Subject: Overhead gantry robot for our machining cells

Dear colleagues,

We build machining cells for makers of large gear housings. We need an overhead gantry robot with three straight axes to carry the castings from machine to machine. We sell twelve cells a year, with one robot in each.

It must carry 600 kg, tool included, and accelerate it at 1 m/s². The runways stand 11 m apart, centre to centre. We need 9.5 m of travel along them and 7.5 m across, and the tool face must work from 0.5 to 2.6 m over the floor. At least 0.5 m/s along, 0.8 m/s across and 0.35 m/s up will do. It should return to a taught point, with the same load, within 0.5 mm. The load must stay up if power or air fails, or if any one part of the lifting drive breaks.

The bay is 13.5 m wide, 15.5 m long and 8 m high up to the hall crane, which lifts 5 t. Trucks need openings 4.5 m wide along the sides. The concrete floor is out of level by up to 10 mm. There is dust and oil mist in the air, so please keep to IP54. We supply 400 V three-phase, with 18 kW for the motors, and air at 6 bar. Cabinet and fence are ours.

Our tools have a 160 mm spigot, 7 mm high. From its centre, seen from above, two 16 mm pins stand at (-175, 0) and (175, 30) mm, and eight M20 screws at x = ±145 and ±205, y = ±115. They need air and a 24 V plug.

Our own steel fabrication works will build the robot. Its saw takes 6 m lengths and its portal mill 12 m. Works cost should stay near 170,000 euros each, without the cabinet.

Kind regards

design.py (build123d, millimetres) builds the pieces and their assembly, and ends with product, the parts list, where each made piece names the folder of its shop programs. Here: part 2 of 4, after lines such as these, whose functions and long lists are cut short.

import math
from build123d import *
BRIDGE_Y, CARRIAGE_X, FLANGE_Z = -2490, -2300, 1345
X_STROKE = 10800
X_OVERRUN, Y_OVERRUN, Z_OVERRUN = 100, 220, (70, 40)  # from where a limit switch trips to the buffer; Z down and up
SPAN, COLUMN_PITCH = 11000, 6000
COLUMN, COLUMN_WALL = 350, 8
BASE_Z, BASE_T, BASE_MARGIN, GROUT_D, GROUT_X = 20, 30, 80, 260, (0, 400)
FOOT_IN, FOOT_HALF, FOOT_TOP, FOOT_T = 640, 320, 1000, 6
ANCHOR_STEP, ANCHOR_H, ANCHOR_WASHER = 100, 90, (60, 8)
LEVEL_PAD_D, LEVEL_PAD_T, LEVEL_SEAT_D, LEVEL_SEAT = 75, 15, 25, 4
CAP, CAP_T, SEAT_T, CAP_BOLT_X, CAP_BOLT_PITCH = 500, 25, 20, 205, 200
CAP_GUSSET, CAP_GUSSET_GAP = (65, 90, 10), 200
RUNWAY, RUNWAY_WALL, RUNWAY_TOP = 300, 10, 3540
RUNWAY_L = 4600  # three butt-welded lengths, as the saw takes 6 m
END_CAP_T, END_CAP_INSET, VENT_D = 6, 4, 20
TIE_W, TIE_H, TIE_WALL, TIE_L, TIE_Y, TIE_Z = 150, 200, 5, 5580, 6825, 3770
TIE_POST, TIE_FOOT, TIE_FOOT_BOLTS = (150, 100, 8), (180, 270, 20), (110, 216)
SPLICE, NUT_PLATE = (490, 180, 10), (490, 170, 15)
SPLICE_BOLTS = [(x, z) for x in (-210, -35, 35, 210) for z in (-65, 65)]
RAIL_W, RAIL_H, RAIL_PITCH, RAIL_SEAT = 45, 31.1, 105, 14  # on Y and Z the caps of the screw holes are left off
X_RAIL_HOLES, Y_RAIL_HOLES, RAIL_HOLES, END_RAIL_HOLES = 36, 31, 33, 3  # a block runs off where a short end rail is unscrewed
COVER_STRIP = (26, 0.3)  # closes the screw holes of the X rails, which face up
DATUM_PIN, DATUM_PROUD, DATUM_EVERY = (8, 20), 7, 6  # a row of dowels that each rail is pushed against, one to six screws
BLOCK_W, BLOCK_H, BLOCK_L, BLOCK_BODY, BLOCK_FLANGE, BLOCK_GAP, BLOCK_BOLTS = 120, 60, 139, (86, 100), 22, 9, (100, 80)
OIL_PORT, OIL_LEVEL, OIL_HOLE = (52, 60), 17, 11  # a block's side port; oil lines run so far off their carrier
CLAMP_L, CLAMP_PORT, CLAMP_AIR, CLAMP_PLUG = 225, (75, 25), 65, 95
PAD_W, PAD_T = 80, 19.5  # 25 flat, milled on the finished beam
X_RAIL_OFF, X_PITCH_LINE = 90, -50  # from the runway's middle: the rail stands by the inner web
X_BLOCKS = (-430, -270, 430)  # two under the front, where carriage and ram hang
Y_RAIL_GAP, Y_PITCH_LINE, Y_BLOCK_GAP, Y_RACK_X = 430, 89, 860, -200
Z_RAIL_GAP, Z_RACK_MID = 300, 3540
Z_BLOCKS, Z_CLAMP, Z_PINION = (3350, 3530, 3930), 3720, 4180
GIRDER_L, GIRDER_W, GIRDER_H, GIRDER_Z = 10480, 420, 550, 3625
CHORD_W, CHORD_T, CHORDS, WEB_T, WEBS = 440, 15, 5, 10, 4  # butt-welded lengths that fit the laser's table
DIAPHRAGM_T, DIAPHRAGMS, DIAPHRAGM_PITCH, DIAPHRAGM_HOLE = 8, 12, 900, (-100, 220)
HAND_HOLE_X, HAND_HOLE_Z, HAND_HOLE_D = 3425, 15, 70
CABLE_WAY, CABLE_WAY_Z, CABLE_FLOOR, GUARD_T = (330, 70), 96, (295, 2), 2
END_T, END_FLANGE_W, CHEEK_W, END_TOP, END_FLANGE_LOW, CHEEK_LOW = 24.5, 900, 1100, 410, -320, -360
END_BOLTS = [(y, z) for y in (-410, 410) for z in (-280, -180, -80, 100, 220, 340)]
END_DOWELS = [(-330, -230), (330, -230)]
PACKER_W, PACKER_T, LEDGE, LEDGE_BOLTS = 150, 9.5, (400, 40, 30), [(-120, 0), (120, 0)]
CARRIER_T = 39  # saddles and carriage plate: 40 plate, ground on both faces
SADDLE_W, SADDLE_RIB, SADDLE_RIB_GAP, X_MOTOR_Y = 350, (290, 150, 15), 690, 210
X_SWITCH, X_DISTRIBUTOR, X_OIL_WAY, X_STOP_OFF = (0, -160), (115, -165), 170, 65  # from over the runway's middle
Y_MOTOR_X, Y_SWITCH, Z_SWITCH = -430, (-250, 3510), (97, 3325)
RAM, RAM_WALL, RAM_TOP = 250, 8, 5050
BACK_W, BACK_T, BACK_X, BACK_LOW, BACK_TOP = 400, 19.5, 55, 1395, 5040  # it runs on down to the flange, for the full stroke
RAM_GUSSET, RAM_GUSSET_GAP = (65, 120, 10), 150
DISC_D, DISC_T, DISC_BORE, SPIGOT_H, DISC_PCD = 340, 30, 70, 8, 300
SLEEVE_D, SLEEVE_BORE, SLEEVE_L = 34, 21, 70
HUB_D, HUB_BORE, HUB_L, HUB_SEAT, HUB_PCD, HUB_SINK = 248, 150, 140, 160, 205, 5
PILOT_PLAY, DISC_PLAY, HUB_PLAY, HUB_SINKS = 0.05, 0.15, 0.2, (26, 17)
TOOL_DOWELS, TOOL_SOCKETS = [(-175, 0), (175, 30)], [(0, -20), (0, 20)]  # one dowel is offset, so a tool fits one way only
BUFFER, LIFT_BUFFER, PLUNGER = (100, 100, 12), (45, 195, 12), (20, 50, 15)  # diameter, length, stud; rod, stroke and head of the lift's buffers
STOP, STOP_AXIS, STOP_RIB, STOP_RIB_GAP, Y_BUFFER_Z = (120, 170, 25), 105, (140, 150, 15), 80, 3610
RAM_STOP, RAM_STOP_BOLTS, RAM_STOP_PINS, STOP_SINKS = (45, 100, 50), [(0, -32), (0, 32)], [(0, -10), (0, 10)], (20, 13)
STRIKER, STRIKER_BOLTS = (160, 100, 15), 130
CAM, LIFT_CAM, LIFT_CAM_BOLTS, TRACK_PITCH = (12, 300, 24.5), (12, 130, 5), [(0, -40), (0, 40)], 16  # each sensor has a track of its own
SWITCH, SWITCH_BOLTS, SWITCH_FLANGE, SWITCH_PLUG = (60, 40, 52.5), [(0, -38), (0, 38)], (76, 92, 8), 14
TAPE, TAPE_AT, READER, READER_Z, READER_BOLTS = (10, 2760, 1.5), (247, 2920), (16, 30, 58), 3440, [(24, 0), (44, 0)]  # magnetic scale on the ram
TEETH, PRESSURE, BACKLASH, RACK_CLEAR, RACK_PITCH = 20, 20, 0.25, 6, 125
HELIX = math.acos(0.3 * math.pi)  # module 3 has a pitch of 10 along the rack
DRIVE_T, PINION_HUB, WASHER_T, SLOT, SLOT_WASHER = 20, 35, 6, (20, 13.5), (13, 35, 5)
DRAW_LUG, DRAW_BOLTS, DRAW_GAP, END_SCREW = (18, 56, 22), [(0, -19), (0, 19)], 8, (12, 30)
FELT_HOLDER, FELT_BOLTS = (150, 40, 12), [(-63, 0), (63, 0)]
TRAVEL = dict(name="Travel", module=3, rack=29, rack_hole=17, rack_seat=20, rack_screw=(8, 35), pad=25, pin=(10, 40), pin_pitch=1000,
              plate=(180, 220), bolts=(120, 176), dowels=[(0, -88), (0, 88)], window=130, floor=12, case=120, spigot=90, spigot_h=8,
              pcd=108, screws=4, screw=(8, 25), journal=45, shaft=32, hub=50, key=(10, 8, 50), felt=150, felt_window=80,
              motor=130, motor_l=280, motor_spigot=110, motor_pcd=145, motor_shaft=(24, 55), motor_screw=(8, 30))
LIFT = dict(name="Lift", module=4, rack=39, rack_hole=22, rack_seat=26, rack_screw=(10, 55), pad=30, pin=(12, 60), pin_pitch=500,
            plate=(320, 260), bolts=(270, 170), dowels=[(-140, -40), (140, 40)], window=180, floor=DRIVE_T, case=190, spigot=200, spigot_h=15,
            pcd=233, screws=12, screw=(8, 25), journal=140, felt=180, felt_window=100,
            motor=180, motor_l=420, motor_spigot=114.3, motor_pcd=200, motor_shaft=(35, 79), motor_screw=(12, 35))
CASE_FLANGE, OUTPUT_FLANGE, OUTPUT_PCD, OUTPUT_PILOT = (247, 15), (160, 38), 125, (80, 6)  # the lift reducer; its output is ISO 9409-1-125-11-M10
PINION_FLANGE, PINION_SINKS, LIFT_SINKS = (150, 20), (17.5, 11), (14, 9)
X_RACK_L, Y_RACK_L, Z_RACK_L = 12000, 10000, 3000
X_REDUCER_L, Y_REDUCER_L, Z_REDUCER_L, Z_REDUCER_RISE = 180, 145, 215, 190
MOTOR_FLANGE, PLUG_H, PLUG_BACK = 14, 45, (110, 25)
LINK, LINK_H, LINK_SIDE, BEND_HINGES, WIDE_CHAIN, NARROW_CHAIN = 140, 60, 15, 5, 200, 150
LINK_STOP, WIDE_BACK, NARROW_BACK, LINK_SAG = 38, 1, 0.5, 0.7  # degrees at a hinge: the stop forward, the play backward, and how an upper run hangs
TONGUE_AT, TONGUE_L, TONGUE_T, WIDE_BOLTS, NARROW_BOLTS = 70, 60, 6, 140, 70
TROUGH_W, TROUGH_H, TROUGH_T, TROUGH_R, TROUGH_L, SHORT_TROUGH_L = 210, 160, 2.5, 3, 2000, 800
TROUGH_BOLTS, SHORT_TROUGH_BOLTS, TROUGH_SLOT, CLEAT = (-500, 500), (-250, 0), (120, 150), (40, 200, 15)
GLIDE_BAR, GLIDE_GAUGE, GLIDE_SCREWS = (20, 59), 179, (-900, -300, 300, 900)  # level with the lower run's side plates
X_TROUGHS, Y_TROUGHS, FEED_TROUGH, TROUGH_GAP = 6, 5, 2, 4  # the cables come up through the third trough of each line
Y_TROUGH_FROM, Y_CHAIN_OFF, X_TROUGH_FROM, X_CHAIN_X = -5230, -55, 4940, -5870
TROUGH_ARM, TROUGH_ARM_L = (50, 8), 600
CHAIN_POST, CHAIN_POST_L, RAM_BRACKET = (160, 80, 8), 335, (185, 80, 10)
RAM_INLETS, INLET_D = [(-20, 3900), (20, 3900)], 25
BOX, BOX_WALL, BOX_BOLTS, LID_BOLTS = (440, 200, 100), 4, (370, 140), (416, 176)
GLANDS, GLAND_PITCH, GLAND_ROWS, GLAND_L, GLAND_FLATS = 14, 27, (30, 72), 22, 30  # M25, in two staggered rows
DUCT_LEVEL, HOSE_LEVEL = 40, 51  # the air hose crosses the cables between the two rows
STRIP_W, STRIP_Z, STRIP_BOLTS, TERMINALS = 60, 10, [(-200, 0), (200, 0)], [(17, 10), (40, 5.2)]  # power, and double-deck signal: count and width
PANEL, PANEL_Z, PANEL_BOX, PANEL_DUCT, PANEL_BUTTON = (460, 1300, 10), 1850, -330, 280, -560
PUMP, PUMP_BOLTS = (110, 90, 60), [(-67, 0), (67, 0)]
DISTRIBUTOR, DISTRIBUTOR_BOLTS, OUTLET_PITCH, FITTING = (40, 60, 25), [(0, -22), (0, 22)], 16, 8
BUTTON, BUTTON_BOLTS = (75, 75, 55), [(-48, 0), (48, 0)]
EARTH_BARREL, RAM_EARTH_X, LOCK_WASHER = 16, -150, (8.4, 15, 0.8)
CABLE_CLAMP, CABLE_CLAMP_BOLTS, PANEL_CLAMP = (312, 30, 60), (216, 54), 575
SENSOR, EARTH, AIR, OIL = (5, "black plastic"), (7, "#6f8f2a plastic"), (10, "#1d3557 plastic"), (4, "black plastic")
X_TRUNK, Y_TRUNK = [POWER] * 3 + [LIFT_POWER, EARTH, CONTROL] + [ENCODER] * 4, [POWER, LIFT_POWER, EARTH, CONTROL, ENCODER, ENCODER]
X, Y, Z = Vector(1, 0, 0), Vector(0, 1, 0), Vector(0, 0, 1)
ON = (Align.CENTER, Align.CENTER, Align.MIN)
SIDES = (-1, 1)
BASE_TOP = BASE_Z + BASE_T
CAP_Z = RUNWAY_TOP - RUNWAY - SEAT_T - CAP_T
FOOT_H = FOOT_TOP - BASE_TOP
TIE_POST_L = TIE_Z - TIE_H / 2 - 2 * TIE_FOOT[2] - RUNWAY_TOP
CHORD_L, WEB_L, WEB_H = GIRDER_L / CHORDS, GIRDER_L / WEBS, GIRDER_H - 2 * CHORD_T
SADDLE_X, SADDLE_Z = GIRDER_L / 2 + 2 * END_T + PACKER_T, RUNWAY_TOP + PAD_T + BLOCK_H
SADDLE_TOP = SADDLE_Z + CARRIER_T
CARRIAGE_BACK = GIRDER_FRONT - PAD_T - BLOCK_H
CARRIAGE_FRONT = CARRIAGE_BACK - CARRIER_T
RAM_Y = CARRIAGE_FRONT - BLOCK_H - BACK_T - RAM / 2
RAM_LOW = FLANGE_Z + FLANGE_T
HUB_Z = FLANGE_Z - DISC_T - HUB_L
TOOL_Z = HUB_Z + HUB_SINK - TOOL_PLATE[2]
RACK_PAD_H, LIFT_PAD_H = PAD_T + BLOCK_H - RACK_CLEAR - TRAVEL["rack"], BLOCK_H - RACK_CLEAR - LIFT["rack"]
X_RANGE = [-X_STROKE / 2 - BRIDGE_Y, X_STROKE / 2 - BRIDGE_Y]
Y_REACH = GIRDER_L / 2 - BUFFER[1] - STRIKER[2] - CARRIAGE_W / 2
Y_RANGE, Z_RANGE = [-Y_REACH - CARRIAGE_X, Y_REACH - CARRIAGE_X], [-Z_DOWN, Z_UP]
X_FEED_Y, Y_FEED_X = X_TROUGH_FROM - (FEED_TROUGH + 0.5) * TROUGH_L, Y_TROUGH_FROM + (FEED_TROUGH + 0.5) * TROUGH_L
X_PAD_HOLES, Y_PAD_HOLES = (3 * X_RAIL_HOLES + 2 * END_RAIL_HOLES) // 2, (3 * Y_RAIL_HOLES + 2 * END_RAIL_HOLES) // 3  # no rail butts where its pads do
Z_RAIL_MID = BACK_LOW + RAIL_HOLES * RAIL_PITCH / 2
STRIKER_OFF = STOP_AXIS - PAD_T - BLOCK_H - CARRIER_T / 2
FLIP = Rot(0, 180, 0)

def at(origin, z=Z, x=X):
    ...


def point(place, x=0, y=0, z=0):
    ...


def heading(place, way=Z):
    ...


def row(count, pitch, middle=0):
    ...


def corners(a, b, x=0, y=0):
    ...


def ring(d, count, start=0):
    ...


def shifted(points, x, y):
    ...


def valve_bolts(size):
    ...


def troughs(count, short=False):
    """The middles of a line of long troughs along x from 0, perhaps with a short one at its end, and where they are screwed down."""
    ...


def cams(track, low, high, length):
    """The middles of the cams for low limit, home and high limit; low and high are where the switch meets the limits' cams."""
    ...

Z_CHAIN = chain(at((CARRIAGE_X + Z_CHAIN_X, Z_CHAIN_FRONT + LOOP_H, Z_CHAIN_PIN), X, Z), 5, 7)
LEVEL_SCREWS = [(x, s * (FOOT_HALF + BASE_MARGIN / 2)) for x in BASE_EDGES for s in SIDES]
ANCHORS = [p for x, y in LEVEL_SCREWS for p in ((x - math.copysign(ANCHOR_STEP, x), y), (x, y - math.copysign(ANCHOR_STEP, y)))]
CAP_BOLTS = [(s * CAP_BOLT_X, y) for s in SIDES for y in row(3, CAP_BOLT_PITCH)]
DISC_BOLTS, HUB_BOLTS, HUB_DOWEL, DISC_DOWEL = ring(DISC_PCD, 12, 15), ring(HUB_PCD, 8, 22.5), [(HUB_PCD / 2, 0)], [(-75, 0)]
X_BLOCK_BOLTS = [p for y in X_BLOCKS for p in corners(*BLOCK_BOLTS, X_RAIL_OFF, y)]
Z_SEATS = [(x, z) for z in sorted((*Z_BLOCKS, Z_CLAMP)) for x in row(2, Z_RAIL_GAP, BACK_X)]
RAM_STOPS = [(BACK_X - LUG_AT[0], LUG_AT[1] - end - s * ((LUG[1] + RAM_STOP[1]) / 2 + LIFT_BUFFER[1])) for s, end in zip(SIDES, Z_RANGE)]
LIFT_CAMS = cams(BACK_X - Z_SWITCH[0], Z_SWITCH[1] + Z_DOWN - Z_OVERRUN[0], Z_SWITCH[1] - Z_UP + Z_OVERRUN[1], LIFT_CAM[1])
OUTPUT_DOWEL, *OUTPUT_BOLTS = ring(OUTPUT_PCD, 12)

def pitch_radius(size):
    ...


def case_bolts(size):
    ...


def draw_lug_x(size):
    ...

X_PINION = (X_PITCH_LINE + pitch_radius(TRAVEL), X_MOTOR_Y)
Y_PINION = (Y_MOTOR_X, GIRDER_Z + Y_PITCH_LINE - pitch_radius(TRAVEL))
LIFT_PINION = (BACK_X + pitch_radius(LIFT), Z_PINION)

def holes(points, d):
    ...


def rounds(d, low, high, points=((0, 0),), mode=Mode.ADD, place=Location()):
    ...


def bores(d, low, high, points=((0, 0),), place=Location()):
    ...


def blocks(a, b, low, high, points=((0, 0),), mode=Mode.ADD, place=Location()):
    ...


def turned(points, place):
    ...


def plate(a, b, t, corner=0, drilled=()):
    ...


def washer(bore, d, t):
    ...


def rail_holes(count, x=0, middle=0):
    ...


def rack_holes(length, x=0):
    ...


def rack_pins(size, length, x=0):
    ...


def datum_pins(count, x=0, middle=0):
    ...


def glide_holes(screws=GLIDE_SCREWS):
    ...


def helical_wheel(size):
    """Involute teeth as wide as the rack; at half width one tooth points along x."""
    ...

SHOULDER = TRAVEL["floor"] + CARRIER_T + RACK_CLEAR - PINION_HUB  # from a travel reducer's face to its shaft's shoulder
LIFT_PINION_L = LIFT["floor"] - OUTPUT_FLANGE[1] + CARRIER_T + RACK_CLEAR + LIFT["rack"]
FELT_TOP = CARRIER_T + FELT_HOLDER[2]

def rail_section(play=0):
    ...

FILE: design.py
def make_cover_strip(count):
    return plate(COVER_STRIP[0], count * RAIL_PITCH, COVER_STRIP[1])


def make_guide_block():
    with BuildPart() as p:
        blocks(*BLOCK_BODY, BLOCK_GAP, BLOCK_H)
        blocks(BLOCK_W, BLOCK_BODY[1], BLOCK_H - BLOCK_FLANGE, BLOCK_H)
        blocks(BLOCK_BODY[0] - 2, BLOCK_L, BLOCK_GAP, BLOCK_H - 2)  # ball returns and wipers
        rounds(FITTING, -OIL_PORT[0], OIL_PORT[0], [(OIL_PORT[1], BLOCK_H - OIL_LEVEL)], place=Location(Plane.YZ))  # an oil port each side, one plugged
        extrude(rail_section(0.04), BLOCK_L, both=True, mode=Mode.SUBTRACT)
        blocks(COVER_STRIP[0] + 1, BLOCK_L, RAIL_H, RAIL_H + COVER_STRIP[1] + 0.1, mode=Mode.SUBTRACT)
        holes(corners(*BLOCK_BOLTS), 12)
    return p.part


def make_rail_clamp():
    with BuildPart() as p:
        blocks(BLOCK_W, CLAMP_L, BLOCK_GAP, BLOCK_H)
        rounds(14, 0, CLAMP_PORT[0], [(y, CLAMP_PORT[1]) for y in (CLAMP_AIR, CLAMP_PLUG)], place=Location(Plane.YZ))  # air port, and plug of the release monitor
        extrude(rail_section(0.2), CLAMP_L, both=True, mode=Mode.SUBTRACT)
        bores(12, BLOCK_H - BLOCK_FLANGE - 3, BLOCK_H, corners(*BLOCK_BOLTS))
    return p.part


def motor_seat(size, length):
    """Where the motor's face lies on its reducer: in line, or at a right angle on the lift."""
    return at((0, Z_REDUCER_RISE, length), Y, Z) if size is LIFT else Pos(0, 0, length)


def make_reducer(size, length):
    seat, d, reach = motor_seat(size, length), size["case"], size["motor_shaft"][1]
    with BuildPart() as p:
        rounds(size["spigot"] - PILOT_PLAY, -size["spigot_h"], 0)
        rounds(d, 0, length - 30)
        if size is LIFT:
            rounds(CASE_FLANGE[0], 0, CASE_FLANGE[1])
            blocks(d + 4, d + 4, length - d / 2, length + d / 2)  # bevel stage
            rounds(d - 40, -Z_REDUCER_RISE, -30, place=seat)
        blocks(size["motor"], size["motor"], -30, 0, place=seat)
        bores(size["journal"] + 0.06, -size["spigot_h"], 30)  # taper roller output bearings and lip seal
        bores(d - 30, 30, 70)  # planet stages
        bores(size["motor_shaft"][0] + 26.06, -reach - 10, 0, place=seat)  # input bearing
        bores(22, 70 - length if size is TRAVEL else -Z_REDUCER_RISE, 0, place=seat)
        if size is LIFT:
            bores(32, 70, length + 16)
        bores(size["motor_spigot"], -7, 0, place=seat)
        bores(size["screw"][0], 0, 22, case_bolts(size))
        bores(size["motor_screw"][0], -25, 0, ring(size["motor_pcd"], 4, 45), seat)
    return p.part


def key_place(size):
    return at((size["shaft"] / 2 - 5, 0, -SHOULDER - (size["rack"] + PINION_HUB) / 2), X, Z)


def make_key(size):
    with BuildPart() as p:
        with BuildSketch():
            SlotOverall(size["key"][2], size["key"][0])
        extrude(amount=size["key"][1])
    return p.part


def shaft_end(size):
    return 1 - SHOULDER - size["rack"] - PINION_HUB


def make_reducer_output(size):
    with BuildPart() as p:
        if size is LIFT:
            d, face = OUTPUT_FLANGE[0], -OUTPUT_FLANGE[1]
            rounds(d, face, -size["spigot_h"] - 1)
            rounds(size["journal"], face, 31)
            rounds(30, 69, Z_REDUCER_L + 15)
            bores(OUTPUT_PILOT[0], face, face + OUTPUT_PILOT[1] + 2)
            bores(10, face, face + 20, [OUTPUT_DOWEL] + OUTPUT_BOLTS)
        else:
            rounds(size["shaft"] - 0.02, shaft_end(size), 0)
            chamfer(p.edges().sort_by(Axis.Z)[0], 1)
            rounds(size["journal"], -SHOULDER, 31)
            add(key_place(size) * make_key(size), mode=Mode.SUBTRACT)
            bores(END_SCREW[0], shaft_end(size), shaft_end(size) + 32)
        rounds(size["case"] - 32, 30.05, 69.95)  # planet carrier
    return p.part


def make_reducer_input(size, length):
    d, reach = size["motor_shaft"]
    with BuildPart() as p:
        rounds(d + 26, -reach - 9.95, -8)  # clamp hub
        rounds(20, 70.5 - length if size is TRAVEL else 15.5 - Z_REDUCER_RISE, -reach)  # sun or bevel pinion
        bores(d, -reach - 1, 0)
        blocks(d, 2, -reach / 2, 0, [(d / 2 + 5, 0)], Mode.SUBTRACT)
    return p.part


def make_motor(size):
    side, length, d = size["motor"], size["motor_l"], size["motor_shaft"][0]
    with BuildPart() as p:
        with BuildSketch():
            RectangleRounded(side, side, 8)
        extrude(amount=MOTOR_FLANGE)
        with BuildSketch() as s:
            Rectangle(side, side)
            chamfer(s.vertices(), 0.34 * side)
        extrude(amount=length - 50)
        rounds(side - 20, length - 50, length)  # encoder cover
        fillet(p.edges().sort_by(Axis.Z)[-1], 6)
        rounds(size["motor_spigot"] - PILOT_PLAY, -5, 0)
        for plug, back in zip((28, 22), PLUG_BACK):  # keyed sockets: power with brake, and encoder
            rounds(plug, 0, side / 2 + PLUG_H, [(0, length - back)], place=Location(Plane.YZ))
        bores(d + 6.06, -5, length - 40)  # bearings
        bores(0.55 * side + 2, 35, length - 125)  # stator bore
        bores(0.7 * side + 2, length - 95, length - 80)  # spring brake
        bores(52, length - 40, length - 25)  # encoder
        holes(ring(size["motor_pcd"], 4, 45), size["motor_screw"][0] + 1)
    return p.part


def make_rotor(size):
    side, length, (d, reach) = size["motor"], size["motor_l"], size["motor_shaft"]
    with BuildPart() as p:
        rounds(d, -reach, 0)
        chamfer(p.edges().sort_by(Axis.Z)[0], 1)
        rounds(d + 6, -5, length - 35)
        rounds(0.55 * side, 35.05, length - 125.05)  # magnets
        rounds(0.7 * side, length - 94.7, length - 80.3)  # brake disc
        rounds(50, length - 35, length - 32)  # code disc
    return p.part


def make_felt_pinion(size):
    with BuildPart() as p:
        add(helical_wheel(size))
        holes([(0, 0)], 12.1)
    return p.part


def make_felt_axle(size):
    """z = 0 lies in the carrier's inner face; the stud screws into the holder, and the oil comes in through it."""
    low = -RACK_CLEAR - size["rack"] - 0.1
    with BuildPart() as p:
        rounds(12, low, FELT_TOP)
        extrude(hexagon(19, 0.1 - RACK_CLEAR), CARRIER_T + RACK_CLEAR - 0.1)
        rounds(20, low - 3, low)
        rounds(9, FELT_TOP, FELT_TOP + 8)
    return p.part


def make_buffer(d, length, stud):
    with BuildPart() as p:
        rounds(d, 0, length)
        fillet(p.edges().sort_by(Axis.Z)[-1], d / 4)
        rounds(stud, -1.6 * stud, 0)
    return p.part


def make_lift_buffer():
    (d, length, stud), (rod, stroke, head) = LIFT_BUFFER, PLUNGER
    with BuildPart() as p:
        rounds(d, 0, length - stroke - head)
        rounds(stud, -1.6 * stud, 0)
        bores(rod, length - 3 * stroke - head, length)
    return p.part


def make_lift_plunger():
    length, (rod, stroke, head) = LIFT_BUFFER[1], PLUNGER
    with BuildPart() as p:
        rounds(rod, length - 2 * stroke - head, length)
        rounds(38, length - head, length)
        fillet(p.edges().sort_by(Axis.Z)[-1], 3)
    return p.part


def make_switch():
    """It goes through its carrier from the outer face, z = 0, so its screws and its plug stay in the open."""
    a, b, h = SWITCH
    with BuildPart() as p:
        add(plate(*SWITCH_FLANGE, 8, [(SWITCH_BOLTS, 6.6)]))
        with Locations((0, 0, 2 - CARRIER_T - h)):
            add(plate(a, b, CARRIER_T + h, 8))
        rounds(12, -CARRIER_T - h, 0, [(x, 0) for x in row(3, TRACK_PITCH)])  # low limit, home and high limit, side by side
        rounds(14, 0, SWITCH_FLANGE[2] + SWITCH_PLUG)  # M12 plug
    return p.part


def make_scale_reader():
    a, b, h = READER
    with BuildPart() as p:
        blocks(a, b, 0, h)
        blocks(4 * a, b, 0, 6, [(1.5 * a, 0)])
        holes(READER_BOLTS, 6.6)
    return p.part


def link_side(width, tie, fork=None, pin=None):
    """One side of a link, thick at tie: an outer plate reaches to an eye at fork, and an inner plate to a pin."""
    outer, middle, inner = width / 2, (width - LINK_SIDE) / 2, width / 2 - LINK_SIDE
    with BuildPart() as p:
        blocks(36, LINK_H - 2, inner, outer, [(tie, 0)])
        for hinge, low, high in ((fork, middle + 0.2, outer), (pin, inner, middle)):
            if hinge is not None:
                rounds(LINK_H - 2, low, high, [(hinge, 0)])
                blocks(abs(hinge - tie), LINK_H - 2, low, high, [((hinge + tie) / 2, 0)])
        if fork is not None:
            bores(22.2, middle, outer, [(fork, 0)])
        if pin is not None:
            rounds(22, inner, outer - 1, [(pin, 0)])
    return p.part


def make_link(width):
    """The stops inside its hinges are left off"""
    with BuildPart() as p:
        add(link_side(width, LINK / 2, 0, LINK))
        mirror(about=Plane.XY)
        blocks(80, 6, LINK_SIDE - width / 2, width / 2 - LINK_SIDE, [(LINK / 2, s * (LINK_H / 2 - 9)) for s in SIDES])  # cross bars, clear of the troughs' screws
    return p.part


def make_chain_end(width, bolts, way, side):
    """End bracket: way -1 is the fixed end and 1 the moving one; side 1 has its tongue inside the loop."""
    x, reach = way * TONGUE_AT, width / 2 - 2
    with BuildPart() as p:
        add(link_side(width, x, fork=0) if way > 0 else link_side(width, x, pin=0))
        mirror(about=Plane.XY)
        blocks(TONGUE_L, TONGUE_T, -reach, reach, [(x, side * (LINK_H - TONGUE_T) / 2)])
        bores(9, -LINK_H, LINK_H, [(x, z) for z in row(2, bolts)], Location(Plane.XZ))
    return p.part


def make_junction_box():
    a, b, h = BOX
    glands = [(x, GLAND_ROWS[k % 2]) for k, x in enumerate(row(GLANDS, GLAND_PITCH))]
    with BuildPart() as p:
        add(plate(a, b, h, 8))
        with BuildSketch(Plane.XZ):
            with Locations(*glands):
                RegularPolygon(GLAND_FLATS / 2, 6, major_radius=False)
        extrude(amount=b / 2 + GLAND_L, both=True)
        blocks(a - 2 * BOX_WALL, b - 2 * BOX_WALL, BOX_WALL, h, mode=Mode.SUBTRACT)
        blocks(18, 18, 0, h, corners(*LID_BOLTS))
        rounds(16, 0, STRIP_Z, STRIP_BOLTS)
        bores(19, -b, b, glands, Location(Plane.XZ))
        bores(6, h - 16, h, corners(*LID_BOLTS))
        holes(corners(*BOX_BOLTS), 6.6)
        holes(STRIP_BOLTS, 6)
    return p.part


def make_box_lid():
    return plate(*BOX[:2], BOX_WALL, 8, [(corners(*LID_BOLTS), 6.6)])


def make_terminal_strip():
    span = sum(count * width for count, width in TERMINALS)
    with BuildPart() as p:
        blocks(BOX[0] - 24, 35, 0, 8)  # DIN rail 35
        blocks(span, STRIP_W, 8, 70)
        for side, (count, width) in zip(SIDES, TERMINALS):
            blocks(width - 1, STRIP_W - 20, 70, 74, [(x, 0) for x in row(count, width, side * (span - count * width) / 2)])
        holes(STRIP_BOLTS, 6.6)
    return p.part


def make_oil_pump():
    with BuildPart() as p:
        Box(*PUMP, align=ON)
        blocks(PUMP[0] + 44, 40, 0, 4)
        rounds(84, PUMP[2], 150)  # cartridge
        fillet(p.edges().sort_by(Axis.Z)[-1], 12)
        holes(PUMP_BOLTS, 6.6)
    return p.part


def make_distributor():
    a, _, h = DISTRIBUTOR
    with BuildPart() as p:
        add(plate(*DISTRIBUTOR, 3))
        rounds(FITTING, -a / 2 - FITTING, a / 2 + FITTING, [(y, OIL_LEVEL) for y in row(3, OUTLET_PITCH)], place=Location(Plane.YZ))  # outlets
        rounds(FITTING, h, h + FITTING)  # inlet
        holes(DISTRIBUTOR_BOLTS, 6.6)
    return p.part


def make_valve(size):
    with BuildPart() as p:
        add(plate(*size, 4))
        blocks(30, size[1] + 44, 0, 4)
        holes(valve_bolts(size), 6.6)
    return p.part


def make_cable_clamp():
    a, b, h = CABLE_CLAMP
    with BuildPart() as p:
        blocks(a, b, 0, h)
        blocks(a, b + 44, 0, 4)
        holes(corners(*CABLE_CLAMP_BOLTS), 6.6)
        for (d, _), x in zip(X_TRUNK + [AIR], row(GLANDS, GLAND_PITCH)[2:]):
            bores(d, -b, b, [(x, DUCT_LEVEL)], Location(Plane.XZ))
    return p.part


def make_earth_lug():
    with BuildPart() as p:
        with BuildSketch():
            SlotCenterPoint((0, -EARTH_BARREL / 2), (0, 0), 16)
        extrude(amount=2)
        rounds(9, 0, EARTH_BARREL, [(0, -EARTH_BARREL)])
        holes([(0, 0)], 8.4)
    return p.part


def make_edge_guard(a, b, wall):
    with BuildPart() as p:
        add(plate(a, b, wall, 15))
        with Locations((0, 0, -GUARD_T), (0, 0, wall)):
            add(plate(a + 6, b + 6, GUARD_T, 18))
        with BuildSketch():
            RectangleRounded(a - 2 * GUARD_T, b - 2 * GUARD_T, 15 - GUARD_T)
        extrude(amount=wall + GUARD_T, both=True, mode=Mode.SUBTRACT)
    return p.part


def make_stop_station():
    with BuildPart() as p:
        add(plate(*BUTTON, 6))
        blocks(BUTTON[0] + 40, 30, 0, 4)
        bores(22, BUTTON[2] - 20, BUTTON[2])
        holes(BUTTON_BOLTS, 6.6)
    return p.part


def make_stop_button():
    with BuildPart() as p:
        rounds(22, -15, 0)
        rounds(30, 0, 18)
        rounds(40, 18, 32)
        fillet(p.edges().sort_by(Axis.Z)[-1], 8)
    return p.part


def make_grommet(d, wall, bore=0):
    with BuildPart() as p:
        rounds(d + 10, 0, 3)
        rounds(d, -wall, 0)
        rounds(d + 2, -wall - 2, -wall)
        if bore:
            holes([(0, 0)], bore)
    return p.part


def hexagon(flats, z=0):
    with BuildSketch(Plane.XY.offset(z)) as s:
        RegularPolygon(flats / 2, 6, major_radius=False)
    return s.sketch


def make_tool_socket():
    with BuildPart() as p:
        extrude(hexagon(24), 10)
        rounds(20, -36, 25)
        bores(12, -36, -16)
    return p.part


CAP_HEADS = {6: (10, 5), 8: (13, 6), 10: (16, 8), 12: (18, 10), 16: (24, 14)}  # ISO 4762: head, socket
HEX_HEADS = {12: (18, 7.5), 16: (24, 10), 20: (30, 12.5), 24: (36, 15)}  # ISO 4017: flats, height
WASHER = (21, 37, 3)  # ISO 7089 M20: bore, outside, thickness
BUTTON_HEAD, SUNK_HEAD = (14, 4.4, 5), 9  # ISO 7380 M8: diameter, height, socket; ISO 10642 M4
COARSE = {4: 0.7, 6: 1, 8: 1.25, 10: 1.5, 12: 1.75, 16: 2, 20: 2.5, 24: 3}


def make_cap_screw(d, length):
    with BuildPart() as p:
        rounds(d, -length, 0)
        rounds(CAP_HEADS[d][0], 0, d)
        extrude(hexagon(CAP_HEADS[d][1], 0.45 * d), d, mode=Mode.SUBTRACT)
    return p.part


def make_button_screw(d, length):
    head, h, socket = BUTTON_HEAD
    with BuildPart() as p:
        rounds(head, 0, h)
        fillet(p.edges().sort_by(Axis.Z)[-1], h - 0.6)
        rounds(d, -length, 0)
        extrude(hexagon(socket, 1.5), h, mode=Mode.SUBTRACT)
    return p.part


def make_countersunk_screw(d, length):
    with BuildPart() as p:
        Cone(d / 2, SUNK_HEAD / 2, (SUNK_HEAD - d) / 2, align=(Align.CENTER, Align.CENTER, Align.MAX))
        rounds(d, -length, 0)
        extrude(hexagon(2.5, -1.8), 2, mode=Mode.SUBTRACT)
    return p.part


def make_bolt(d, length):
    with BuildPart() as p:
        rounds(d, -length, 0)
        extrude(hexagon(HEX_HEADS[d][0]), HEX_HEADS[d][1])
    return p.part


def make_nut():
    with BuildPart() as p:
        extrude(hexagon(HEX_HEADS[24][0]), 21.5)
        holes([(0, 0)], 24)
    return p.part


def make_washer():
    return washer(*WASHER)


def make_pin(d, length):
    with BuildPart() as p:
        rounds(d, 0, length)
        chamfer(p.edges().filter_by(GeomType.CIRCLE), d / 10)
    return p.part


# ---- Where each copy lies, on which body, how it is joined, and when it goes on
PLACES, BODIES, JOINS, GROUPS, JOINTS, COUPLES, LOOPS = {}, {"frame": []}, [], [], [], [], []


def xyz(v):
    return [round(c, 4) + 0.0 for c in v]


def place_of(copy):
    piece, _, number = copy.rpartition("-")
    return PLACES[piece][int(number) - 1]


def copies(piece, shape):
    return [place * shape for place in PLACES[piece]]


class Bench:
    """A sub-assembly in a frame of its own. Each call adds copies, and the steps that put them on."""

    def __init__(self, name, body, frame=Location(), steps=None):
        self.name, self.body, self.frame, self.steps = name, body, frame, [] if steps is None else steps

    def within(self, frame=Location(), body=None):
        return Bench(self.name, body or self.body, self.frame * frame, self.steps)

    def lay(self, piece, place=Location()):
        PLACES.setdefault(piece, []).append(self.frame * place)
        BODIES.setdefault(self.body, []).append(f"{piece}-{len(PLACES[piece])}")
        return BODIES[self.body][-1]

    def step(self, names, way=Z, travel=100):
        self.steps.append({"put": list(names), "from": xyz(heading(self.frame, way)), "travel": travel})
        return names

    def put(self, piece, places=(Location(),), way=Z, travel=100, weld=(), press=()):
        names = self.step([self.lay(piece, place) for place in places], way, travel)
        JOINS.extend([name, other, how] for how, others in (("weld", weld), ("press", press)) for name in names for other in others)
        return names

    def line(self, pieces, places, way=Z, travel=100, butt=False):
        """Lengths that lie end to end, put on one by one."""
        names = []
        for k, place in enumerate(places):
            names += self.put(pieces if isinstance(pieces, str) else pieces[k], [place], way, travel, weld=names[-1:] if butt else ())
        return names

    def screws(self, d, length, points, z, kind="Cap screw"):
        return self.put(f"{kind} M{d}x{length}", [Pos(x, y, z) for x, y in points], Z, length + 5)

    def bring(self, names, *moves):
        """The moves lead from their place outward."""
        self.steps.append({"put": names, "path": [xyz(heading(self.frame, move)) for move in moves]})
        return names

    def mount(self, bench, *moves):
        """Puts a finished sub-assembly on."""
        GROUPS.append({"group": bench.name, "steps": bench.steps})
        self.bring(["@" + bench.name], *moves or [300 * Z])


def seam(first, first_l, second, second_l, way):
    """Fillet welds between two rows of lengths, wherever they lie side by side."""
    JOINS.extend([a, b, "weld"] for a in first for b in second if abs((place_of(a).position - place_of(b).position).dot(way)) < (first_l + second_l) / 2 - 1)


def fit_datum(bench, pad, count, x, y):
    bench.put("Dowel {}x{}".format(*DATUM_PIN), [Pos(u, v, DATUM_PROUD - DATUM_PIN[1]) for u, v in datum_pins(count, x, y)], travel=25, press=[pad])


def fit_rail(bench, piece, count, x, y):
    """It is pushed against its datum pins while the screws are tightened."""
    rail = bench.put(piece, [Pos(x, y)])
    bench.screws(12, 30, rail_holes(count, x, y), RAIL_SEAT)
    return rail[0]


def fit_strip(bench, piece, y, rails):
    strip = bench.put(piece, [Pos(0, y, RAIL_H)], travel=20)
    JOINS.extend([strip[0], rail, "glue"] for rail in rails)


def fit_rack(bench, piece, size, length, spacer=0):
    """Each length is screwed down, set to the mating gauge, and then drilled through into its beam, reamed and pinned."""
    rack = bench.put(piece)
    bench.screws(*size["rack_screw"], rack_holes(length, size["rack_hole"]), size["rack_seat"])
    bench.put("Dowel {}x{}".format(*size["pin"]), [Pos(x, y, -13 - spacer) for x, y in rack_pins(size, length, size["rack_hole"])], travel=80, press=rack)
    return rack[0], length

def weld_stop(bench, host):
    """A stop that stands on z = 0 and faces -y."""
    stop = bench.put("Stop plate", [at((0, STOP[2], STOP[1] / 2), -Y)], weld=host)
    bench.put("Stop rib", [at((x - STOP_RIB[2] / 2, STOP[2], 0), X, Y) for x in row(2, STOP_RIB_GAP)], weld=host + stop)
    return bench.within(at((0, 0, STOP_AXIS), -Y))


def fit_switch(bench):
    switch = bench.put("Travel switch")
    bench.screws(6, 20, SWITCH_BOLTS, SWITCH_FLANGE[2])
    return switch[0]


def fit_striker(bench):
    bench.put("Striker")
    bench.screws(10, 30, [(x, -STRIKER_OFF) for x in row(2, STRIKER_BOLTS)], STRIKER[2])


def fit_distributor(bench):
    bench.put("Oil distributor")
    bench.screws(6, 35, DISTRIBUTOR_BOLTS, DISTRIBUTOR[2])


def fit_earth(bench):
    bench.put("Earth lug", travel=20)
    bench.put("Toothed lock washer", [Pos(0, 0, 2)], travel=20)
    bench.screws(8, 12, [(0, 0)], 2 + LOCK_WASHER[2])
    return bench.frame


def fit_valve(bench, piece, size):
    bench.put(piece)
    bench.screws(6, 12, valve_bolts(size), 4)
    return bench.frame


def fit_box(bench, earth):
    fit_earth(bench.within(Pos(*earth) * Rot(0, 0, 180 * (earth[1] < 0))))
    bench.put("Junction box")
    bench.screws(6, 12, corners(*BOX_BOLTS), BOX_WALL)
    bench.put("Terminal strip", [Pos(0, 0, STRIP_Z)], travel=120)
    bench.screws(6, 16, STRIP_BOLTS, STRIP_Z + 8)
    bench.put("Box lid", [Pos(0, 0, BOX[2])], travel=30)
    bench.screws(6, 12, corners(*LID_BOLTS), BOX[2] + BOX_WALL)
    return bench.frame


def fit_pump(bench):
    bench.put("Oil pump")
    bench.screws(6, 12, PUMP_BOLTS, 4)
    return bench.frame


class Drive:
    """Motor, reducer and pinion on their plate, and the felt pinion beside them. The frame lies on the carrier's outer face."""

    def __init__(self, name, size, length, ratio, body, frame, rack_way, felt_side=-1):
        self.name, self.axis, self.size, self.length, self.ratio, self.body, self.frame = name, name[0], size, length, ratio, body, frame
        self.turn = math.degrees(heading(frame, Y).dot(rack_way) / pitch_radius(size))
        self.felt = frame * Pos(0, felt_side * size["felt"], -CARRIER_T)
        self.motor = frame * Pos(0, 0, size["floor"]) * motor_seat(size, length)

    def on(self, bench, frame=None):
        return Bench(bench.name, self.body, frame or self.frame, bench.steps)

    def hinge(self, part, frame):
        JOINTS.append({"name": f"{self.name} {part}", "type": "hinge", "on": self.body, "moves": f"{self.name} {part}", "at": xyz(frame.position), "axis": xyz(heading(frame))})
        return JOINTS[-1]["name"]

    def mesh(self, frame, rack, length):
        """The turn that puts a wheel's tooth into a gap of the rack."""
        along = (frame.inverse() * place_of(rack)).position.Y + length / 2
        return Rot(0, 0, math.degrees(along / pitch_radius(self.size)) % (360 / TEETH))

    def fit_lug(self, carrier):
        bench = self.on(carrier).within(Pos(draw_lug_x(self.size), 0))
        bench.put("Draw lug", travel=30)
        bench.screws(8, 35, DRAW_BOLTS, DRAW_LUG[2])

    def fit_felt(self, carrier, rack):
        kind, bench, carrier = self.size["name"], Bench(self.name + " oiler", self.body, self.felt), self.on(carrier, self.felt)
        bench.put("Felt holder", [Pos(0, 0, CARRIER_T)])
        place = Pos(0, 0, -RACK_CLEAR - self.size["rack"]) * self.mesh(self.felt, *rack)
        joint = self.hinge("felt", self.felt * place)
        wheel = bench.within(body=joint).lay(kind + " felt pinion", place)
        bench.step([bench.lay(kind + " felt axle"), wheel], -Z, 50)
        carrier.mount(bench, 100 * Z)
        carrier.screws(8, 25, FELT_BOLTS, FELT_TOP)
        COUPLES.append({"follows": joint, "drive": self.axis, "ratio": self.turn, "between": [wheel, rack[0]]})

    def fit(self, site, rack, *way_out):
        """Once the draw screw has set the backlash, the carrier is drilled through the plate and reamed with it: two dowels bear the tooth force."""
        size, kind = self.size, self.size["name"]
        bench = Bench(self.name + " drive", self.body, self.frame)
        turn = self.mesh(self.frame, *rack)
        face, low = Pos(0, 0, size["floor"]), -CARRIER_T - RACK_CLEAR - size["rack"]
        slow = bench.within(turn, self.hinge("pinion", self.frame * face))
        still = bench.within(face * motor_seat(size, self.length))
        fast = still.within(body=self.hinge("rotor", self.motor))
        base = bench.put(kind + " drive plate")
        _, output, sun = bench.step([bench.lay(self.axis + " reducer", face), slow.lay(self.axis + " reducer output", face), fast.lay(self.axis + " reducer input")], Z, 120)
        bench.within(FLIP).screws(*size["screw"], case_bolts(size), -LIFT_SINKS[1] if size is LIFT else 0)
        if size is LIFT:
            seat = low + LIFT_PINION_L
            slow.put("Dowel 10x24", [Pos(*OUTPUT_DOWEL, seat - 10)], -Z, 30, press=[output])
            wheel = slow.put("Lift pinion", [Pos(0, 0, low)], -Z, 70)
            slow.within(FLIP).screws(10, 25, turned(OUTPUT_BOLTS, FLIP), PINION_FLANGE[1] - PINION_SINKS[1] - seat)
        else:
            slow.put("Travel key", [face * key_place(size)], X, 15)
            wheel = slow.put("Travel pinion", [Pos(0, 0, low)], -Z, 70)
            slow.put("End washer", [Pos(0, 0, low - WASHER_T)], -Z, 20)
            slow.within(FLIP).screws(*END_SCREW, [(0, 0)], WASHER_T - low, "Bolt")
        self.by = still.step([still.lay(kind + " motor"), fast.lay(kind + " rotor")])
        still.screws(*size["motor_screw"], ring(size["motor_pcd"], 4, 45), MOTOR_FLANGE)
        JOINS.append([sun, self.by[1], "clamp"])
        COUPLES.append({"follows": slow.body, "drive": self.axis, "ratio": self.turn, "between": [wheel[0], rack[0]]})
        COUPLES.append({"follows": fast.body, "drive": slow.body, "ratio": self.ratio, "between": [sun, output], "unit": True})
        site = self.on(site)
        site.mount(bench, *way_out)
        site.put("Hardened washer", [Pos(x, y, DRIVE_T) for x, y in corners(*size["bolts"])], travel=20)
        site.screws(12, 50, corners(*size["bolts"]), DRIVE_T + SLOT_WASHER[2])
        site.within(at((0, 0, DRIVE_T / 2), X, Y)).screws(10, 40, [(0, 0)], draw_lug_x(size) + DRAW_LUG[0] / 2)
        dowels = site.bring([site.lay("Dowel 12x40", Pos(x, y, -DRIVE_T)) for x, y in size["dowels"]], 60 * Z, *way_out[2:])
        JOINS.extend([dowel, *base, "press"] for dowel in dowels)


def fit_chain(site, axis, laid, kind, bolts, fixed, moving, side):
    """Screws the end brackets down, and snaps the links in between them. Gives the body of each link."""
    bodies = [f"{axis} chain {k + 1}" for k in range(len(laid) - 1)]
    for end, body, place, way, face in (("fixed", fixed, laid[0][1], -1, side), ("moving", moving, laid[-1][1], 1, 1)):
        bench = site.within(place, body)
        bench.put(f"{kind} {end} end", way=-X if way < 0 < face else -face * Y, travel=80)  # the Z chain's fixed end slides up into its guide
        bench.within(at((way * TONGUE_AT, face * LINK_H / 2, 0), -face * Y)).screws(8, 20 if face < 0 else 16, [(0, v) for v in row(2, bolts)], TONGUE_T)
    for body, parent, (turn, place) in zip(bodies, [fixed] + bodies, laid):
        site.steps.append({"put": [site.within(place, body).lay(f"{kind} link")], "in_place": "opened"})  # its side plates spring over the pins
        back = NARROW_BACK if side > 0 else 0 if parent == fixed else WIDE_BACK  # the first wide link lies on the floor of its trough
        JOINTS.append({"name": body, "type": "hinge", "on": parent, "moves": body, "at": xyz(place.position), "axis": xyz(heading(place)),
                       "range": [-back - turn, LINK_STOP - turn], "limp": True})
    LOOPS.append({"between": [bodies[-1], moving], "at": xyz(laid[-1][1].position), "axis": xyz(heading(laid[-1][1]))})
    return bodies


JOINTS += [
    {"name": "X", "type": "slide", "on": "frame", "moves": "bridge", "at": [0, BRIDGE_Y, SADDLE_Z], "axis": [0, 1, 0], "range": X_RANGE},
    {"name": "Y", "type": "slide", "on": "bridge", "moves": "carriage", "at": [CARRIAGE_X, CARRIAGE_BACK, GIRDER_Z], "axis": [1, 0, 0], "range": Y_RANGE},
    {"name": "Z", "type": "slide", "on": "carriage", "moves": "ram", "at": [CARRIAGE_X + BACK_X, CARRIAGE_FRONT, Z_BLOCKS[1]], "axis": [0, 0, 1], "range": Z_RANGE},
]
X_DRIVES = [Drive(f"X {name}", TRAVEL, X_REDUCER_L, 15, "bridge", at((s * (SPAN / 2 - X_PINION[0]), BRIDGE_Y + X_MOTOR_Y, SADDLE_TOP), Z, s * X), -Y, -s)
            for s, name in zip(SIDES, ("left", "right"))]
Y_DRIVE = Drive("Y", TRAVEL, Y_REDUCER_L, 10, "carriage", at((CARRIAGE_X + Y_PINION[0], CARRIAGE_FRONT, Y_PINION[1]), -Y, Z), -X)
Z_DRIVE = Drive("Z", LIFT, Z_REDUCER_L, 32, "carriage", at((CARRIAGE_X + LIFT_PINION[0], CARRIAGE_BACK, Z_PINION), Y, -X), Z)
SITE = Bench("site", "frame")


def build_column(name, frame, feed):
    b = Bench(name, "frame", frame)
    base = b.put("Base plate", [Pos(0, 0, BASE_Z)])
    post = b.put("Column tube", [Pos(0, 0, BASE_TOP)], weld=base)
    ends = b.put("Foot heel", [at((-COLUMN / 2, 0, BASE_TOP), -X, -Y)], -X, weld=base + post)
    ends += b.put("Foot toe", [at((FOOT_IN, 0, BASE_TOP), (FOOT_H, 0, FOOT_IN - COLUMN / 2), Y)], X, weld=base)  # its top edge is welded to the tube too
    for s in SIDES:
        lean = at((0, s * FOOT_HALF, BASE_TOP), (0, -FOOT_H, s * (COLUMN / 2 - FOOT_HALF)))
        b.put("Foot side", [lean * Pos(0, 0, -FOOT_T if s > 0 else 0)], s * Y, weld=base + post + ends)
    cap = b.put("Cap plate", [Pos(0, 0, CAP_Z)], weld=post)
    for s in SIDES:
        b.put("Cap gusset", [at((x + s * CAP_GUSSET[2] / 2, s * COLUMN / 2, CAP_Z), -s * X, s * Y) for x in row(2, CAP_GUSSET_GAP)], s * Y, weld=post + cap)
    if feed:
        b.put("Feed panel", [at((-COLUMN / 2, 0, PANEL_Z), -X, -Y)], -X, weld=post)
    b.put("Nut M24", [Pos(x, y, BASE_TOP) for x, y in LEVEL_SCREWS], travel=50)
    b.screws(24, 100, LEVEL_SCREWS, LEVEL_PAD_T - LEVEL_SEAT + 100, "Bolt")
    site = SITE.within(frame)
    site.put("Anchor", [Pos(x, y) for x, y in ANCHORS])
    site.put("Levelling pad", [Pos(x, y) for x, y in LEVEL_SCREWS])
    site.mount(b)
    site.put("Anchor washer", [Pos(x, y, BASE_TOP) for x, y in ANCHORS], travel=50)
    site.put("Nut M24", [Pos(x, y, BASE_TOP + ANCHOR_WASHER[1]) for x, y in ANCHORS], travel=50)  # the grout under the base is left off


def build_runway(name, frame, left):
    b, rail_l, seat_l, pad_l = Bench(name, "frame", frame), X_RAIL_HOLES * RAIL_PITCH, X_PAD_HOLES * RAIL_PITCH, X_RACK_L / 3
    toward = 1 if left else -1
    tubes = b.line("Runway tube", [at((0, y, -RUNWAY / 2), Y) for y in row(3, RUNWAY_L)], Y, butt=True)
    for host, y in zip(tubes, row(3, COLUMN_PITCH)):
        b.put("Runway seat", [Pos(0, y, -RUNWAY - SEAT_T)], -Z, weld=[host])
    pads = b.line("Runway rail pad", [Pos(X_RAIL_OFF, y) for y in row(2, seat_l)], butt=True)
    seam(pads, seat_l, tubes, RUNWAY_L, Y)
    trips = [toward * (X_SWITCH[1] + s * (X_STROKE / 2 - X_OVERRUN)) for s in SIDES]
    seam(b.put("Switch cam", [Pos(x, y) for x, y in cams(X_SWITCH[0], *trips, CAM[1])]), 0, tubes, RUNWAY_L, Y)
    seam(b.line("Runway rack pad", [Pos(X_PITCH_LINE - TRAVEL["rack_hole"], y) for y in row(3, pad_l)], butt=True), pad_l, tubes, RUNWAY_L, Y)
    stops = []
    for host, turn in ((tubes[:1], 180), (tubes[-1:], 0)):
        end = b.within(Rot(0, 0, turn))
        end.put("Runway cap", [at((0, 1.5 * RUNWAY_L, -RUNWAY / 2), Y)], Y, weld=host)
        end.put("Tie seat", [Pos(0, TIE_Y, TIE_POST_L)], weld=end.put("Tie post", [Pos(0, TIE_Y)], weld=host))
        stops.append(weld_stop(b.within(Pos(X_STOP_OFF, 0) * Rot(0, 0, turn) * Pos(0, (X_STROKE + CHEEK_W) / 2 + STRIKER[2] + BUFFER[1])), host))
    if left:
        arms = [at((X_CHAIN_X + (SPAN - TROUGH_W) / 2, X_TROUGH_FROM - u + TROUGH_ARM[0] / 2, -RUNWAY), X, -Y) for u in troughs(X_TROUGHS)[1]]
        seam(b.put("Trough arm", arms, -Z), 0, tubes, RUNWAY_L, Y)
    track = b.within(Pos(X_RAIL_OFF, 0, PAD_T))
    for pad, y in zip(pads, row(2, seat_l)):
        fit_datum(track, pad, X_PAD_HOLES, 0, y)
    fit_strip(track, "Cover strip", 0, [fit_rail(track, "Runway rail", X_RAIL_HOLES, 0, y) for y in row(3, rail_l)])
    for y in X_BLOCKS[::-1]:
        track.within(body="bridge").put("Guide block", [Rot(0, 0, 90 - 90 * toward) * Pos(0, BRIDGE_Y + y)], -toward * Y, BLOCK_L + BRIDGE_Y + y + 1.5 * rail_l)
    for y in row(2, 3 * rail_l + END_RAIL_HOLES * RAIL_PITCH):
        fit_strip(track, "End cover strip", y, [fit_rail(track, "End rail", END_RAIL_HOLES, 0, y)])
    rack = fit_rack(b.within(Pos(X_PITCH_LINE, 0, RACK_PAD_H) * Rot(0, 0, 180)), "X rack", TRAVEL, X_RACK_L)
    buffers = [stop.put("Buffer", travel=30)[0] for stop in stops]
    site = SITE.within(frame)
    site.mount(b)
    bolts = [q for y in row(3, COLUMN_PITCH) for q in shifted(CAP_BOLTS, 0, y)]
    site.put("Washer M20", [Pos(x, y, -RUNWAY) for x, y in bolts], travel=20)
    site.screws(20, 45, bolts, WASHER[2] - RUNWAY, "Bolt")
    return rack, buffers


def build_tie(name, y):
    b = Bench(name, "frame", Pos(0, y, TIE_Z))
    faces = [b.within(at((0, 0, 0), s * Y)) for s in SIDES]
    for s in SIDES:
        half = Bench(f"{name} {'right' if s > 0 else 'left'}", "frame", b.frame)
        beam = half.put("Tie half", [at((0, 0, 0), s * X, Z)])
        half.put("Tie cap", [at((s * TIE_L, 0, 0), s * X, Z)], s * X, weld=beam)
        half.put("Tie foot", [Pos(s * SPAN / 2, 0, -TIE_H / 2 - TIE_FOOT[2])], -Z, weld=beam)
        b.mount(half, 300 * s * X)
        for face in faces:
            if s < 0:
                face.put("Nut plate", [Pos(0, 0, TIE_W / 2 - TIE_WALL - NUT_PLATE[2])], X, 300)
                face.put("Splice plate", [Pos(0, 0, TIE_W / 2)])
            face.screws(12, 30, [(x, z) for x, z in SPLICE_BOLTS if s * x > 0], TIE_W / 2 + SPLICE[2])
    SITE.mount(b)
    SITE.screws(16, 40, [q for s in SIDES for q in corners(*TIE_FOOT_BOLTS, s * SPAN / 2, y)], TIE_Z - TIE_H / 2, "Bolt")


def build_end_carriage(s, drive, rack):
    b = Bench(drive.name + " carriage", "bridge", Pos(0, BRIDGE_Y))
    joint = b.within(at((s * SADDLE_X, 0, GIRDER_Z), -s * X, -s * Y))
    cheek = joint.put("Cheek")
    saddle = b.put("Saddle" if s < 0 else "Right saddle", [Pos(s * SPAN / 2, 0, SADDLE_Z)], s * X, weld=cheek)
    b.put("Saddle rib", [at((s * SADDLE_X, y + s * SADDLE_RIB[2] / 2, SADDLE_TOP), -s * Y, s * X) for y in row(2, SADDLE_RIB_GAP)], weld=cheek + saddle)
    ledge = joint.within(Pos(0, END_FLANGE_LOW - LEDGE[1] / 2, END_T))
    ledge.put("Ledge")
    ledge.screws(16, 50, LEDGE_BOLTS, LEDGE[2])
    for end in SIDES:
        fit_striker(b.within(at((s * (SPAN / 2 - X_STOP_OFF), end * CHEEK_W / 2, RUNWAY_TOP + STOP_AXIS), end * Y, -end * X)))
    drive.fit_lug(b)
    joint.put("Cheek edge guard", [Pos(0, CABLE_WAY_Z)], travel=40)
    drive.fit_felt(b, rack)
    switch = fit_switch(b.within(Pos(s * (SPAN / 2 - X_SWITCH[0]), X_SWITCH[1], SADDLE_TOP)))
    fit_distributor(b.within(Pos(s * (SPAN / 2 - X_DISTRIBUTOR[0]), X_DISTRIBUTOR[1], SADDLE_TOP)))
    site = SITE.within(b.frame, "bridge")
    site.mount(b, 400 * Vector(0, -s * math.tan(HELIX), 1))
    site.screws(12, 55, [(s * (SPAN / 2 - x), y) for x, y in X_BLOCK_BOLTS], SADDLE_TOP)
    return switch


def fit_troughs(site, kind, count, short=False):
    """The troughs lie along x from 0, with glide bars up to the chain's fixed end, which takes two of the screws."""
    middles, feet = troughs(count, short)
    for k, x in enumerate(middles[:FEED_TROUGH + 1]):
        b, feed = Bench(f"{kind} trough {k + 1}", site.body, site.frame * Pos(x, 0)), k == FEED_TROUGH
        b.put(kind + (" feed trough" if feed else " trough"))
        if feed:
            b.put("Trough edge guard", travel=20)
        b.put("Short glide bar" if feed else "Glide bar", [Pos(0, y, TROUGH_T) for y in row(2, GLIDE_GAUGE)], travel=TROUGH_H)
        b.within(FLIP).screws(8, 20, turned(glide_holes(GLIDE_SCREWS[:-1] if feed else GLIDE_SCREWS), FLIP), 0)
        site.mount(b, 200 * Z)
    site.line([kind + " trough"] * (count - FEED_TROUGH - 1) + [kind + " short trough"] * short, [Pos(x, 0) for x in middles[FEED_TROUGH + 1:]], travel=200)
    site.screws(8, 12, [(x, y) for x in feet if x != middles[FEED_TROUGH] + TROUGH_BOLTS[1] for y in row(2, WIDE_BOLTS)], TROUGH_T, "Button screw")


def build_girder():
    b, rail_l, seat_l, pad_l = Bench("girder", "bridge", Pos(0, BRIDGE_Y, GIRDER_Z)), Y_RAIL_HOLES * RAIL_PITCH, Y_PAD_HOLES * RAIL_PITCH, Y_RACK_L / 2
    low = b.line("Girder chord", [Pos(x, 0, -GIRDER_H / 2) for x in row(CHORDS, CHORD_L)], butt=True)
    walls = b.put("Diaphragm", [at((x - DIAPHRAGM_T / 2, 0, 0), X, Y) for x in row(DIAPHRAGMS, DIAPHRAGM_PITCH)])
    seam(walls, 0, b.line("Cable floor", [Pos(x, 0, CABLE_WAY_Z - CABLE_WAY[1] / 2) for x in row(CHORDS, CHORD_L)], X, GIRDER_L), CHORD_L, X)
    front = b.line(["Girder web"] * (WEBS - 1) + ["Holed web"], [at((x, WEB_T - GIRDER_W / 2, 0), -Y) for x in row(WEBS, WEB_L)], -Y, butt=True)
    back = b.line("Girder web", [at((x, GIRDER_W / 2, 0), -Y) for x in row(WEBS, WEB_L)], Y, butt=True)
    top = b.line(["Feed chord" if k == CHORDS // 2 else "Girder chord" for k in range(CHORDS)], [Pos(x, 0, WEB_H / 2) for x in row(CHORDS, CHORD_L)], butt=True)
    seam(walls, 0, low, CHORD_L, X)
    seam(walls, 0, front + back, WEB_L, X)
    seam(front + back, WEB_L, low + top, CHORD_L, X)
    for s, k in zip(SIDES, (0, -1)):
        b.put("Girder flange", [at((s * GIRDER_L / 2, 0, 0), s * X, s * Y)], s * X, weld=[low[k], top[k], front[k], back[k]])
    roof = b.within(Pos(0, Y_CHAIN_OFF, GIRDER_H / 2))
    seam(roof.put("Trough cleat", [Pos(Y_TROUGH_FROM + x, 0) for x in troughs(Y_TROUGHS, True)[1]]), 0, top, CHORD_L, X)
    face = b.within(at((0, -GIRDER_W / 2, 0), -Y, Z))  # x up, y to the left
    seats = [face.line("Girder rail pad", [Pos(z, y) for y in row(3, seat_l)], butt=True) for z in row(2, Y_RAIL_GAP)]
    seam(sum(seats, []), seat_l, front, WEB_L, X)
    seam(face.line("Girder rack pad", [Pos(Y_PITCH_LINE + TRAVEL["rack_hole"], y) for y in row(2, pad_l, -Y_RACK_X)], butt=True), pad_l, front, WEB_L, X)
    trips = [-Y_SWITCH[0] - s * (Y_REACH - Y_OVERRUN) for s in SIDES]
    seam(face.put("Switch cam", [Pos(z, y) for z, y in cams(Y_SWITCH[1] - GIRDER_Z, *trips, CAM[1])]), 0, front, WEB_L, X)
    track = face.within(Pos(0, 0, PAD_T))
    for z, pads in zip(row(2, Y_RAIL_GAP), seats):
        for pad, y in zip(pads, row(3, seat_l)):
            fit_datum(track, pad, Y_PAD_HOLES, z, y)
        for y in row(3, rail_l):
            fit_rail(track, "Girder rail", Y_RAIL_HOLES, z, y)
        for x, turn in zip(row(2, -Y_BLOCK_GAP, CARRIAGE_X), (180, 0)):
            track.within(body="carriage").put("Guide block", [Pos(z, -x) * Rot(0, 0, turn)], Y, BLOCK_L + x + 1.5 * rail_l)
        for y in row(2, 3 * rail_l + END_RAIL_HOLES * RAIL_PITCH):
            fit_rail(track, "End rail", END_RAIL_HOLES, z, y)
    rack = fit_rack(face.within(Pos(Y_PITCH_LINE, -Y_RACK_X, RACK_PAD_H)), "Y rack", TRAVEL, Y_RACK_L)
    buffers = [b.put("Buffer", [at((s * GIRDER_L / 2, -GIRDER_W / 2 - STOP_AXIS, Y_BUFFER_Z - GIRDER_Z), -s * X, Y)], -s * X, 30)[0] for s in SIDES]
    face.put("Hole plug", [Pos(HAND_HOLE_Z, -HAND_HOLE_X)], travel=30)
    roof.put("Chord edge guard", [Pos(Y_FEED_X, 0, -CHORD_T)], travel=30)
    fit_troughs(roof.within(Pos(Y_TROUGH_FROM, 0, CLEAT[2])), "Girder", Y_TROUGHS, True)
    site = SITE.within(b.frame, "bridge")
    site.mount(b, 900 * Z)
    for s, cheek in zip(SIDES, ("Cheek-1", "Cheek-2")):
        end = site.within(at((s * GIRDER_L / 2, 0, 0), -s * X, -s * Y))
        end.put("Packer", [Pos(0, 0, -END_T - PACKER_T)], X, 2 * PACKER_W)
        end.put("Packer", [Pos(0, 0, -END_T) * FLIP], -X, 2 * PACKER_W)
        end.screws(20, 55, END_BOLTS, 0, "Bolt")
        end.put("Dowel 16x50", [Pos(y, z, -END_T - PACKER_T / 2 - 25) for y, z in END_DOWELS], travel=60, press=[cheek])  # the cheek is drilled through the flange and reamed with it once the bridge is square
    return rack, buffers


def build_ram():
    b = Bench("ram", "ram", Pos(CARRIAGE_X, RAM_Y))
    beam = b.put("Ram tube", [Pos(0, 0, RAM_LOW)])
    flange = b.put("Ram flange", [Pos(0, 0, FLANGE_Z)], -Z, weld=beam)
    b.put("Ram cap", [Pos(0, 0, RAM_TOP - END_CAP_T)], weld=beam)
    for turn in (0, 180, 270):
        b.within(Rot(0, 0, turn)).put("Ram gusset", [at((RAM / 2, y + RAM_GUSSET[2] / 2, RAM_LOW), -Y) for y in row(2, RAM_GUSSET_GAP)], X, weld=beam + flange)
    tongue = point(Z_CHAIN[-1][1], TONGUE_AT, LINK_H / 2)
    b.put("Ram bracket", [at((-(RAM + RAM_BRACKET[0]) / 2, tongue.Y - RAM_Y, tongue.Z), Y)], -X, weld=beam)
    face = b.within(at((BACK_X, RAM / 2 + BACK_T, 0), Y, -X))  # x to the left, y up
    back = face.put("Ram back", [Pos(0, (BACK_LOW + BACK_TOP) / 2, -BACK_T)], weld=beam)
    for x in row(2, Z_RAIL_GAP):
        fit_datum(face, back[0], RAIL_HOLES, x, Z_RAIL_MID)
        fit_rail(face, "Rail", RAIL_HOLES, x, Z_RAIL_MID)
    face.put("Ram rack pad", [Pos(LIFT["rack_hole"], Z_RACK_MID)])
    rack = fit_rack(face.within(Pos(0, Z_RACK_MID, LIFT_PAD_H)), "Z rack", LIFT, Z_RACK_L, LIFT_PAD_H)
    face.put("Lift cam", [Pos(x, z) for x, z in LIFT_CAMS])
    face.screws(4, 12, [q for x, z in LIFT_CAMS for q in shifted(LIFT_CAM_BOLTS, x, z)], LIFT_CAM[2], "Countersunk screw")
    JOINS.append([*face.put("Scale tape", [Pos(BACK_X - TAPE_AT[0], TAPE_AT[1])]), *back, "glue"])
    for x, z in Z_SEATS:
        piece, turn = ("Rail clamp", 180 * (x > BACK_X)) if z == Z_CLAMP else ("Guide block", 0)
        face.within(body="carriage").put(piece, [Pos(BACK_X - x, z) * Rot(0, 0, turn)], Y, RAM_TOP + BLOCK_L - z)
    face.put("Ram stop", [Pos(x, z) for x, z in RAM_STOPS])
    face.screws(12, 55, [q for x, z in RAM_STOPS for q in shifted(RAM_STOP_BOLTS, x, z)], RAM_STOP[2] - STOP_SINKS[1])
    face.put("Dowel 10x40", [Pos(*q, 2 - BACK_T) for x, z in RAM_STOPS for q in shifted(RAM_STOP_PINS, x, z)], travel=80, press=back)
    b.put("Grommet", [at((-RAM / 2, y, z), -X, Y) for y, z in RAM_INLETS], -X, 20)

    mount = Bench("tool mount", "ram", b.frame)
    hub = mount.put("Tool hub", [Pos(0, 0, HUB_Z)])
    mount.put("Dowel 12x24", [Pos(*HUB_DOWEL[0], HUB_Z + HUB_L - 12)], Z, 30, press=hub)
    mount.put("Dowel 12x24", [Pos(*HUB_DOWEL[0], HUB_Z - 12)], -Z, 30, press=hub)
    disc = mount.put("Adapter disc", [Pos(0, 0, FLANGE_Z - DISC_T)])
    mount.screws(16, 35, HUB_BOLTS, FLANGE_Z - HUB_SINKS[1])
    mount.put("Dowel 12x24", [Pos(*DISC_DOWEL[0], FLANGE_Z - 12)], Z, 30, press=disc)
    b.mount(mount, -100 * Z)
    b.put("Bolt sleeve", [Pos(x, y, FLANGE_Z - DISC_T - SLEEVE_L) for x, y in DISC_BOLTS], -Z, 30)
    b.within(FLIP).screws(20, 120, DISC_BOLTS, DISC_T + SLEEVE_L - FLANGE_Z, "Bolt")
    tool = Bench("tool plate", "ram", b.frame)
    tool.put("Tool plate", [Pos(0, 0, TOOL_Z)])
    for piece, (x, y) in zip(("Tool socket", "Air coupling"), TOOL_SOCKETS):
        tool.put(piece, [Pos(x, y, HUB_Z)], travel=50)
    b.mount(tool, -100 * Z)
    b.within(FLIP).screws(16, 50, HUB_BOLTS, -TOOL_Z - HUB_SINKS[1])
    return b, rack
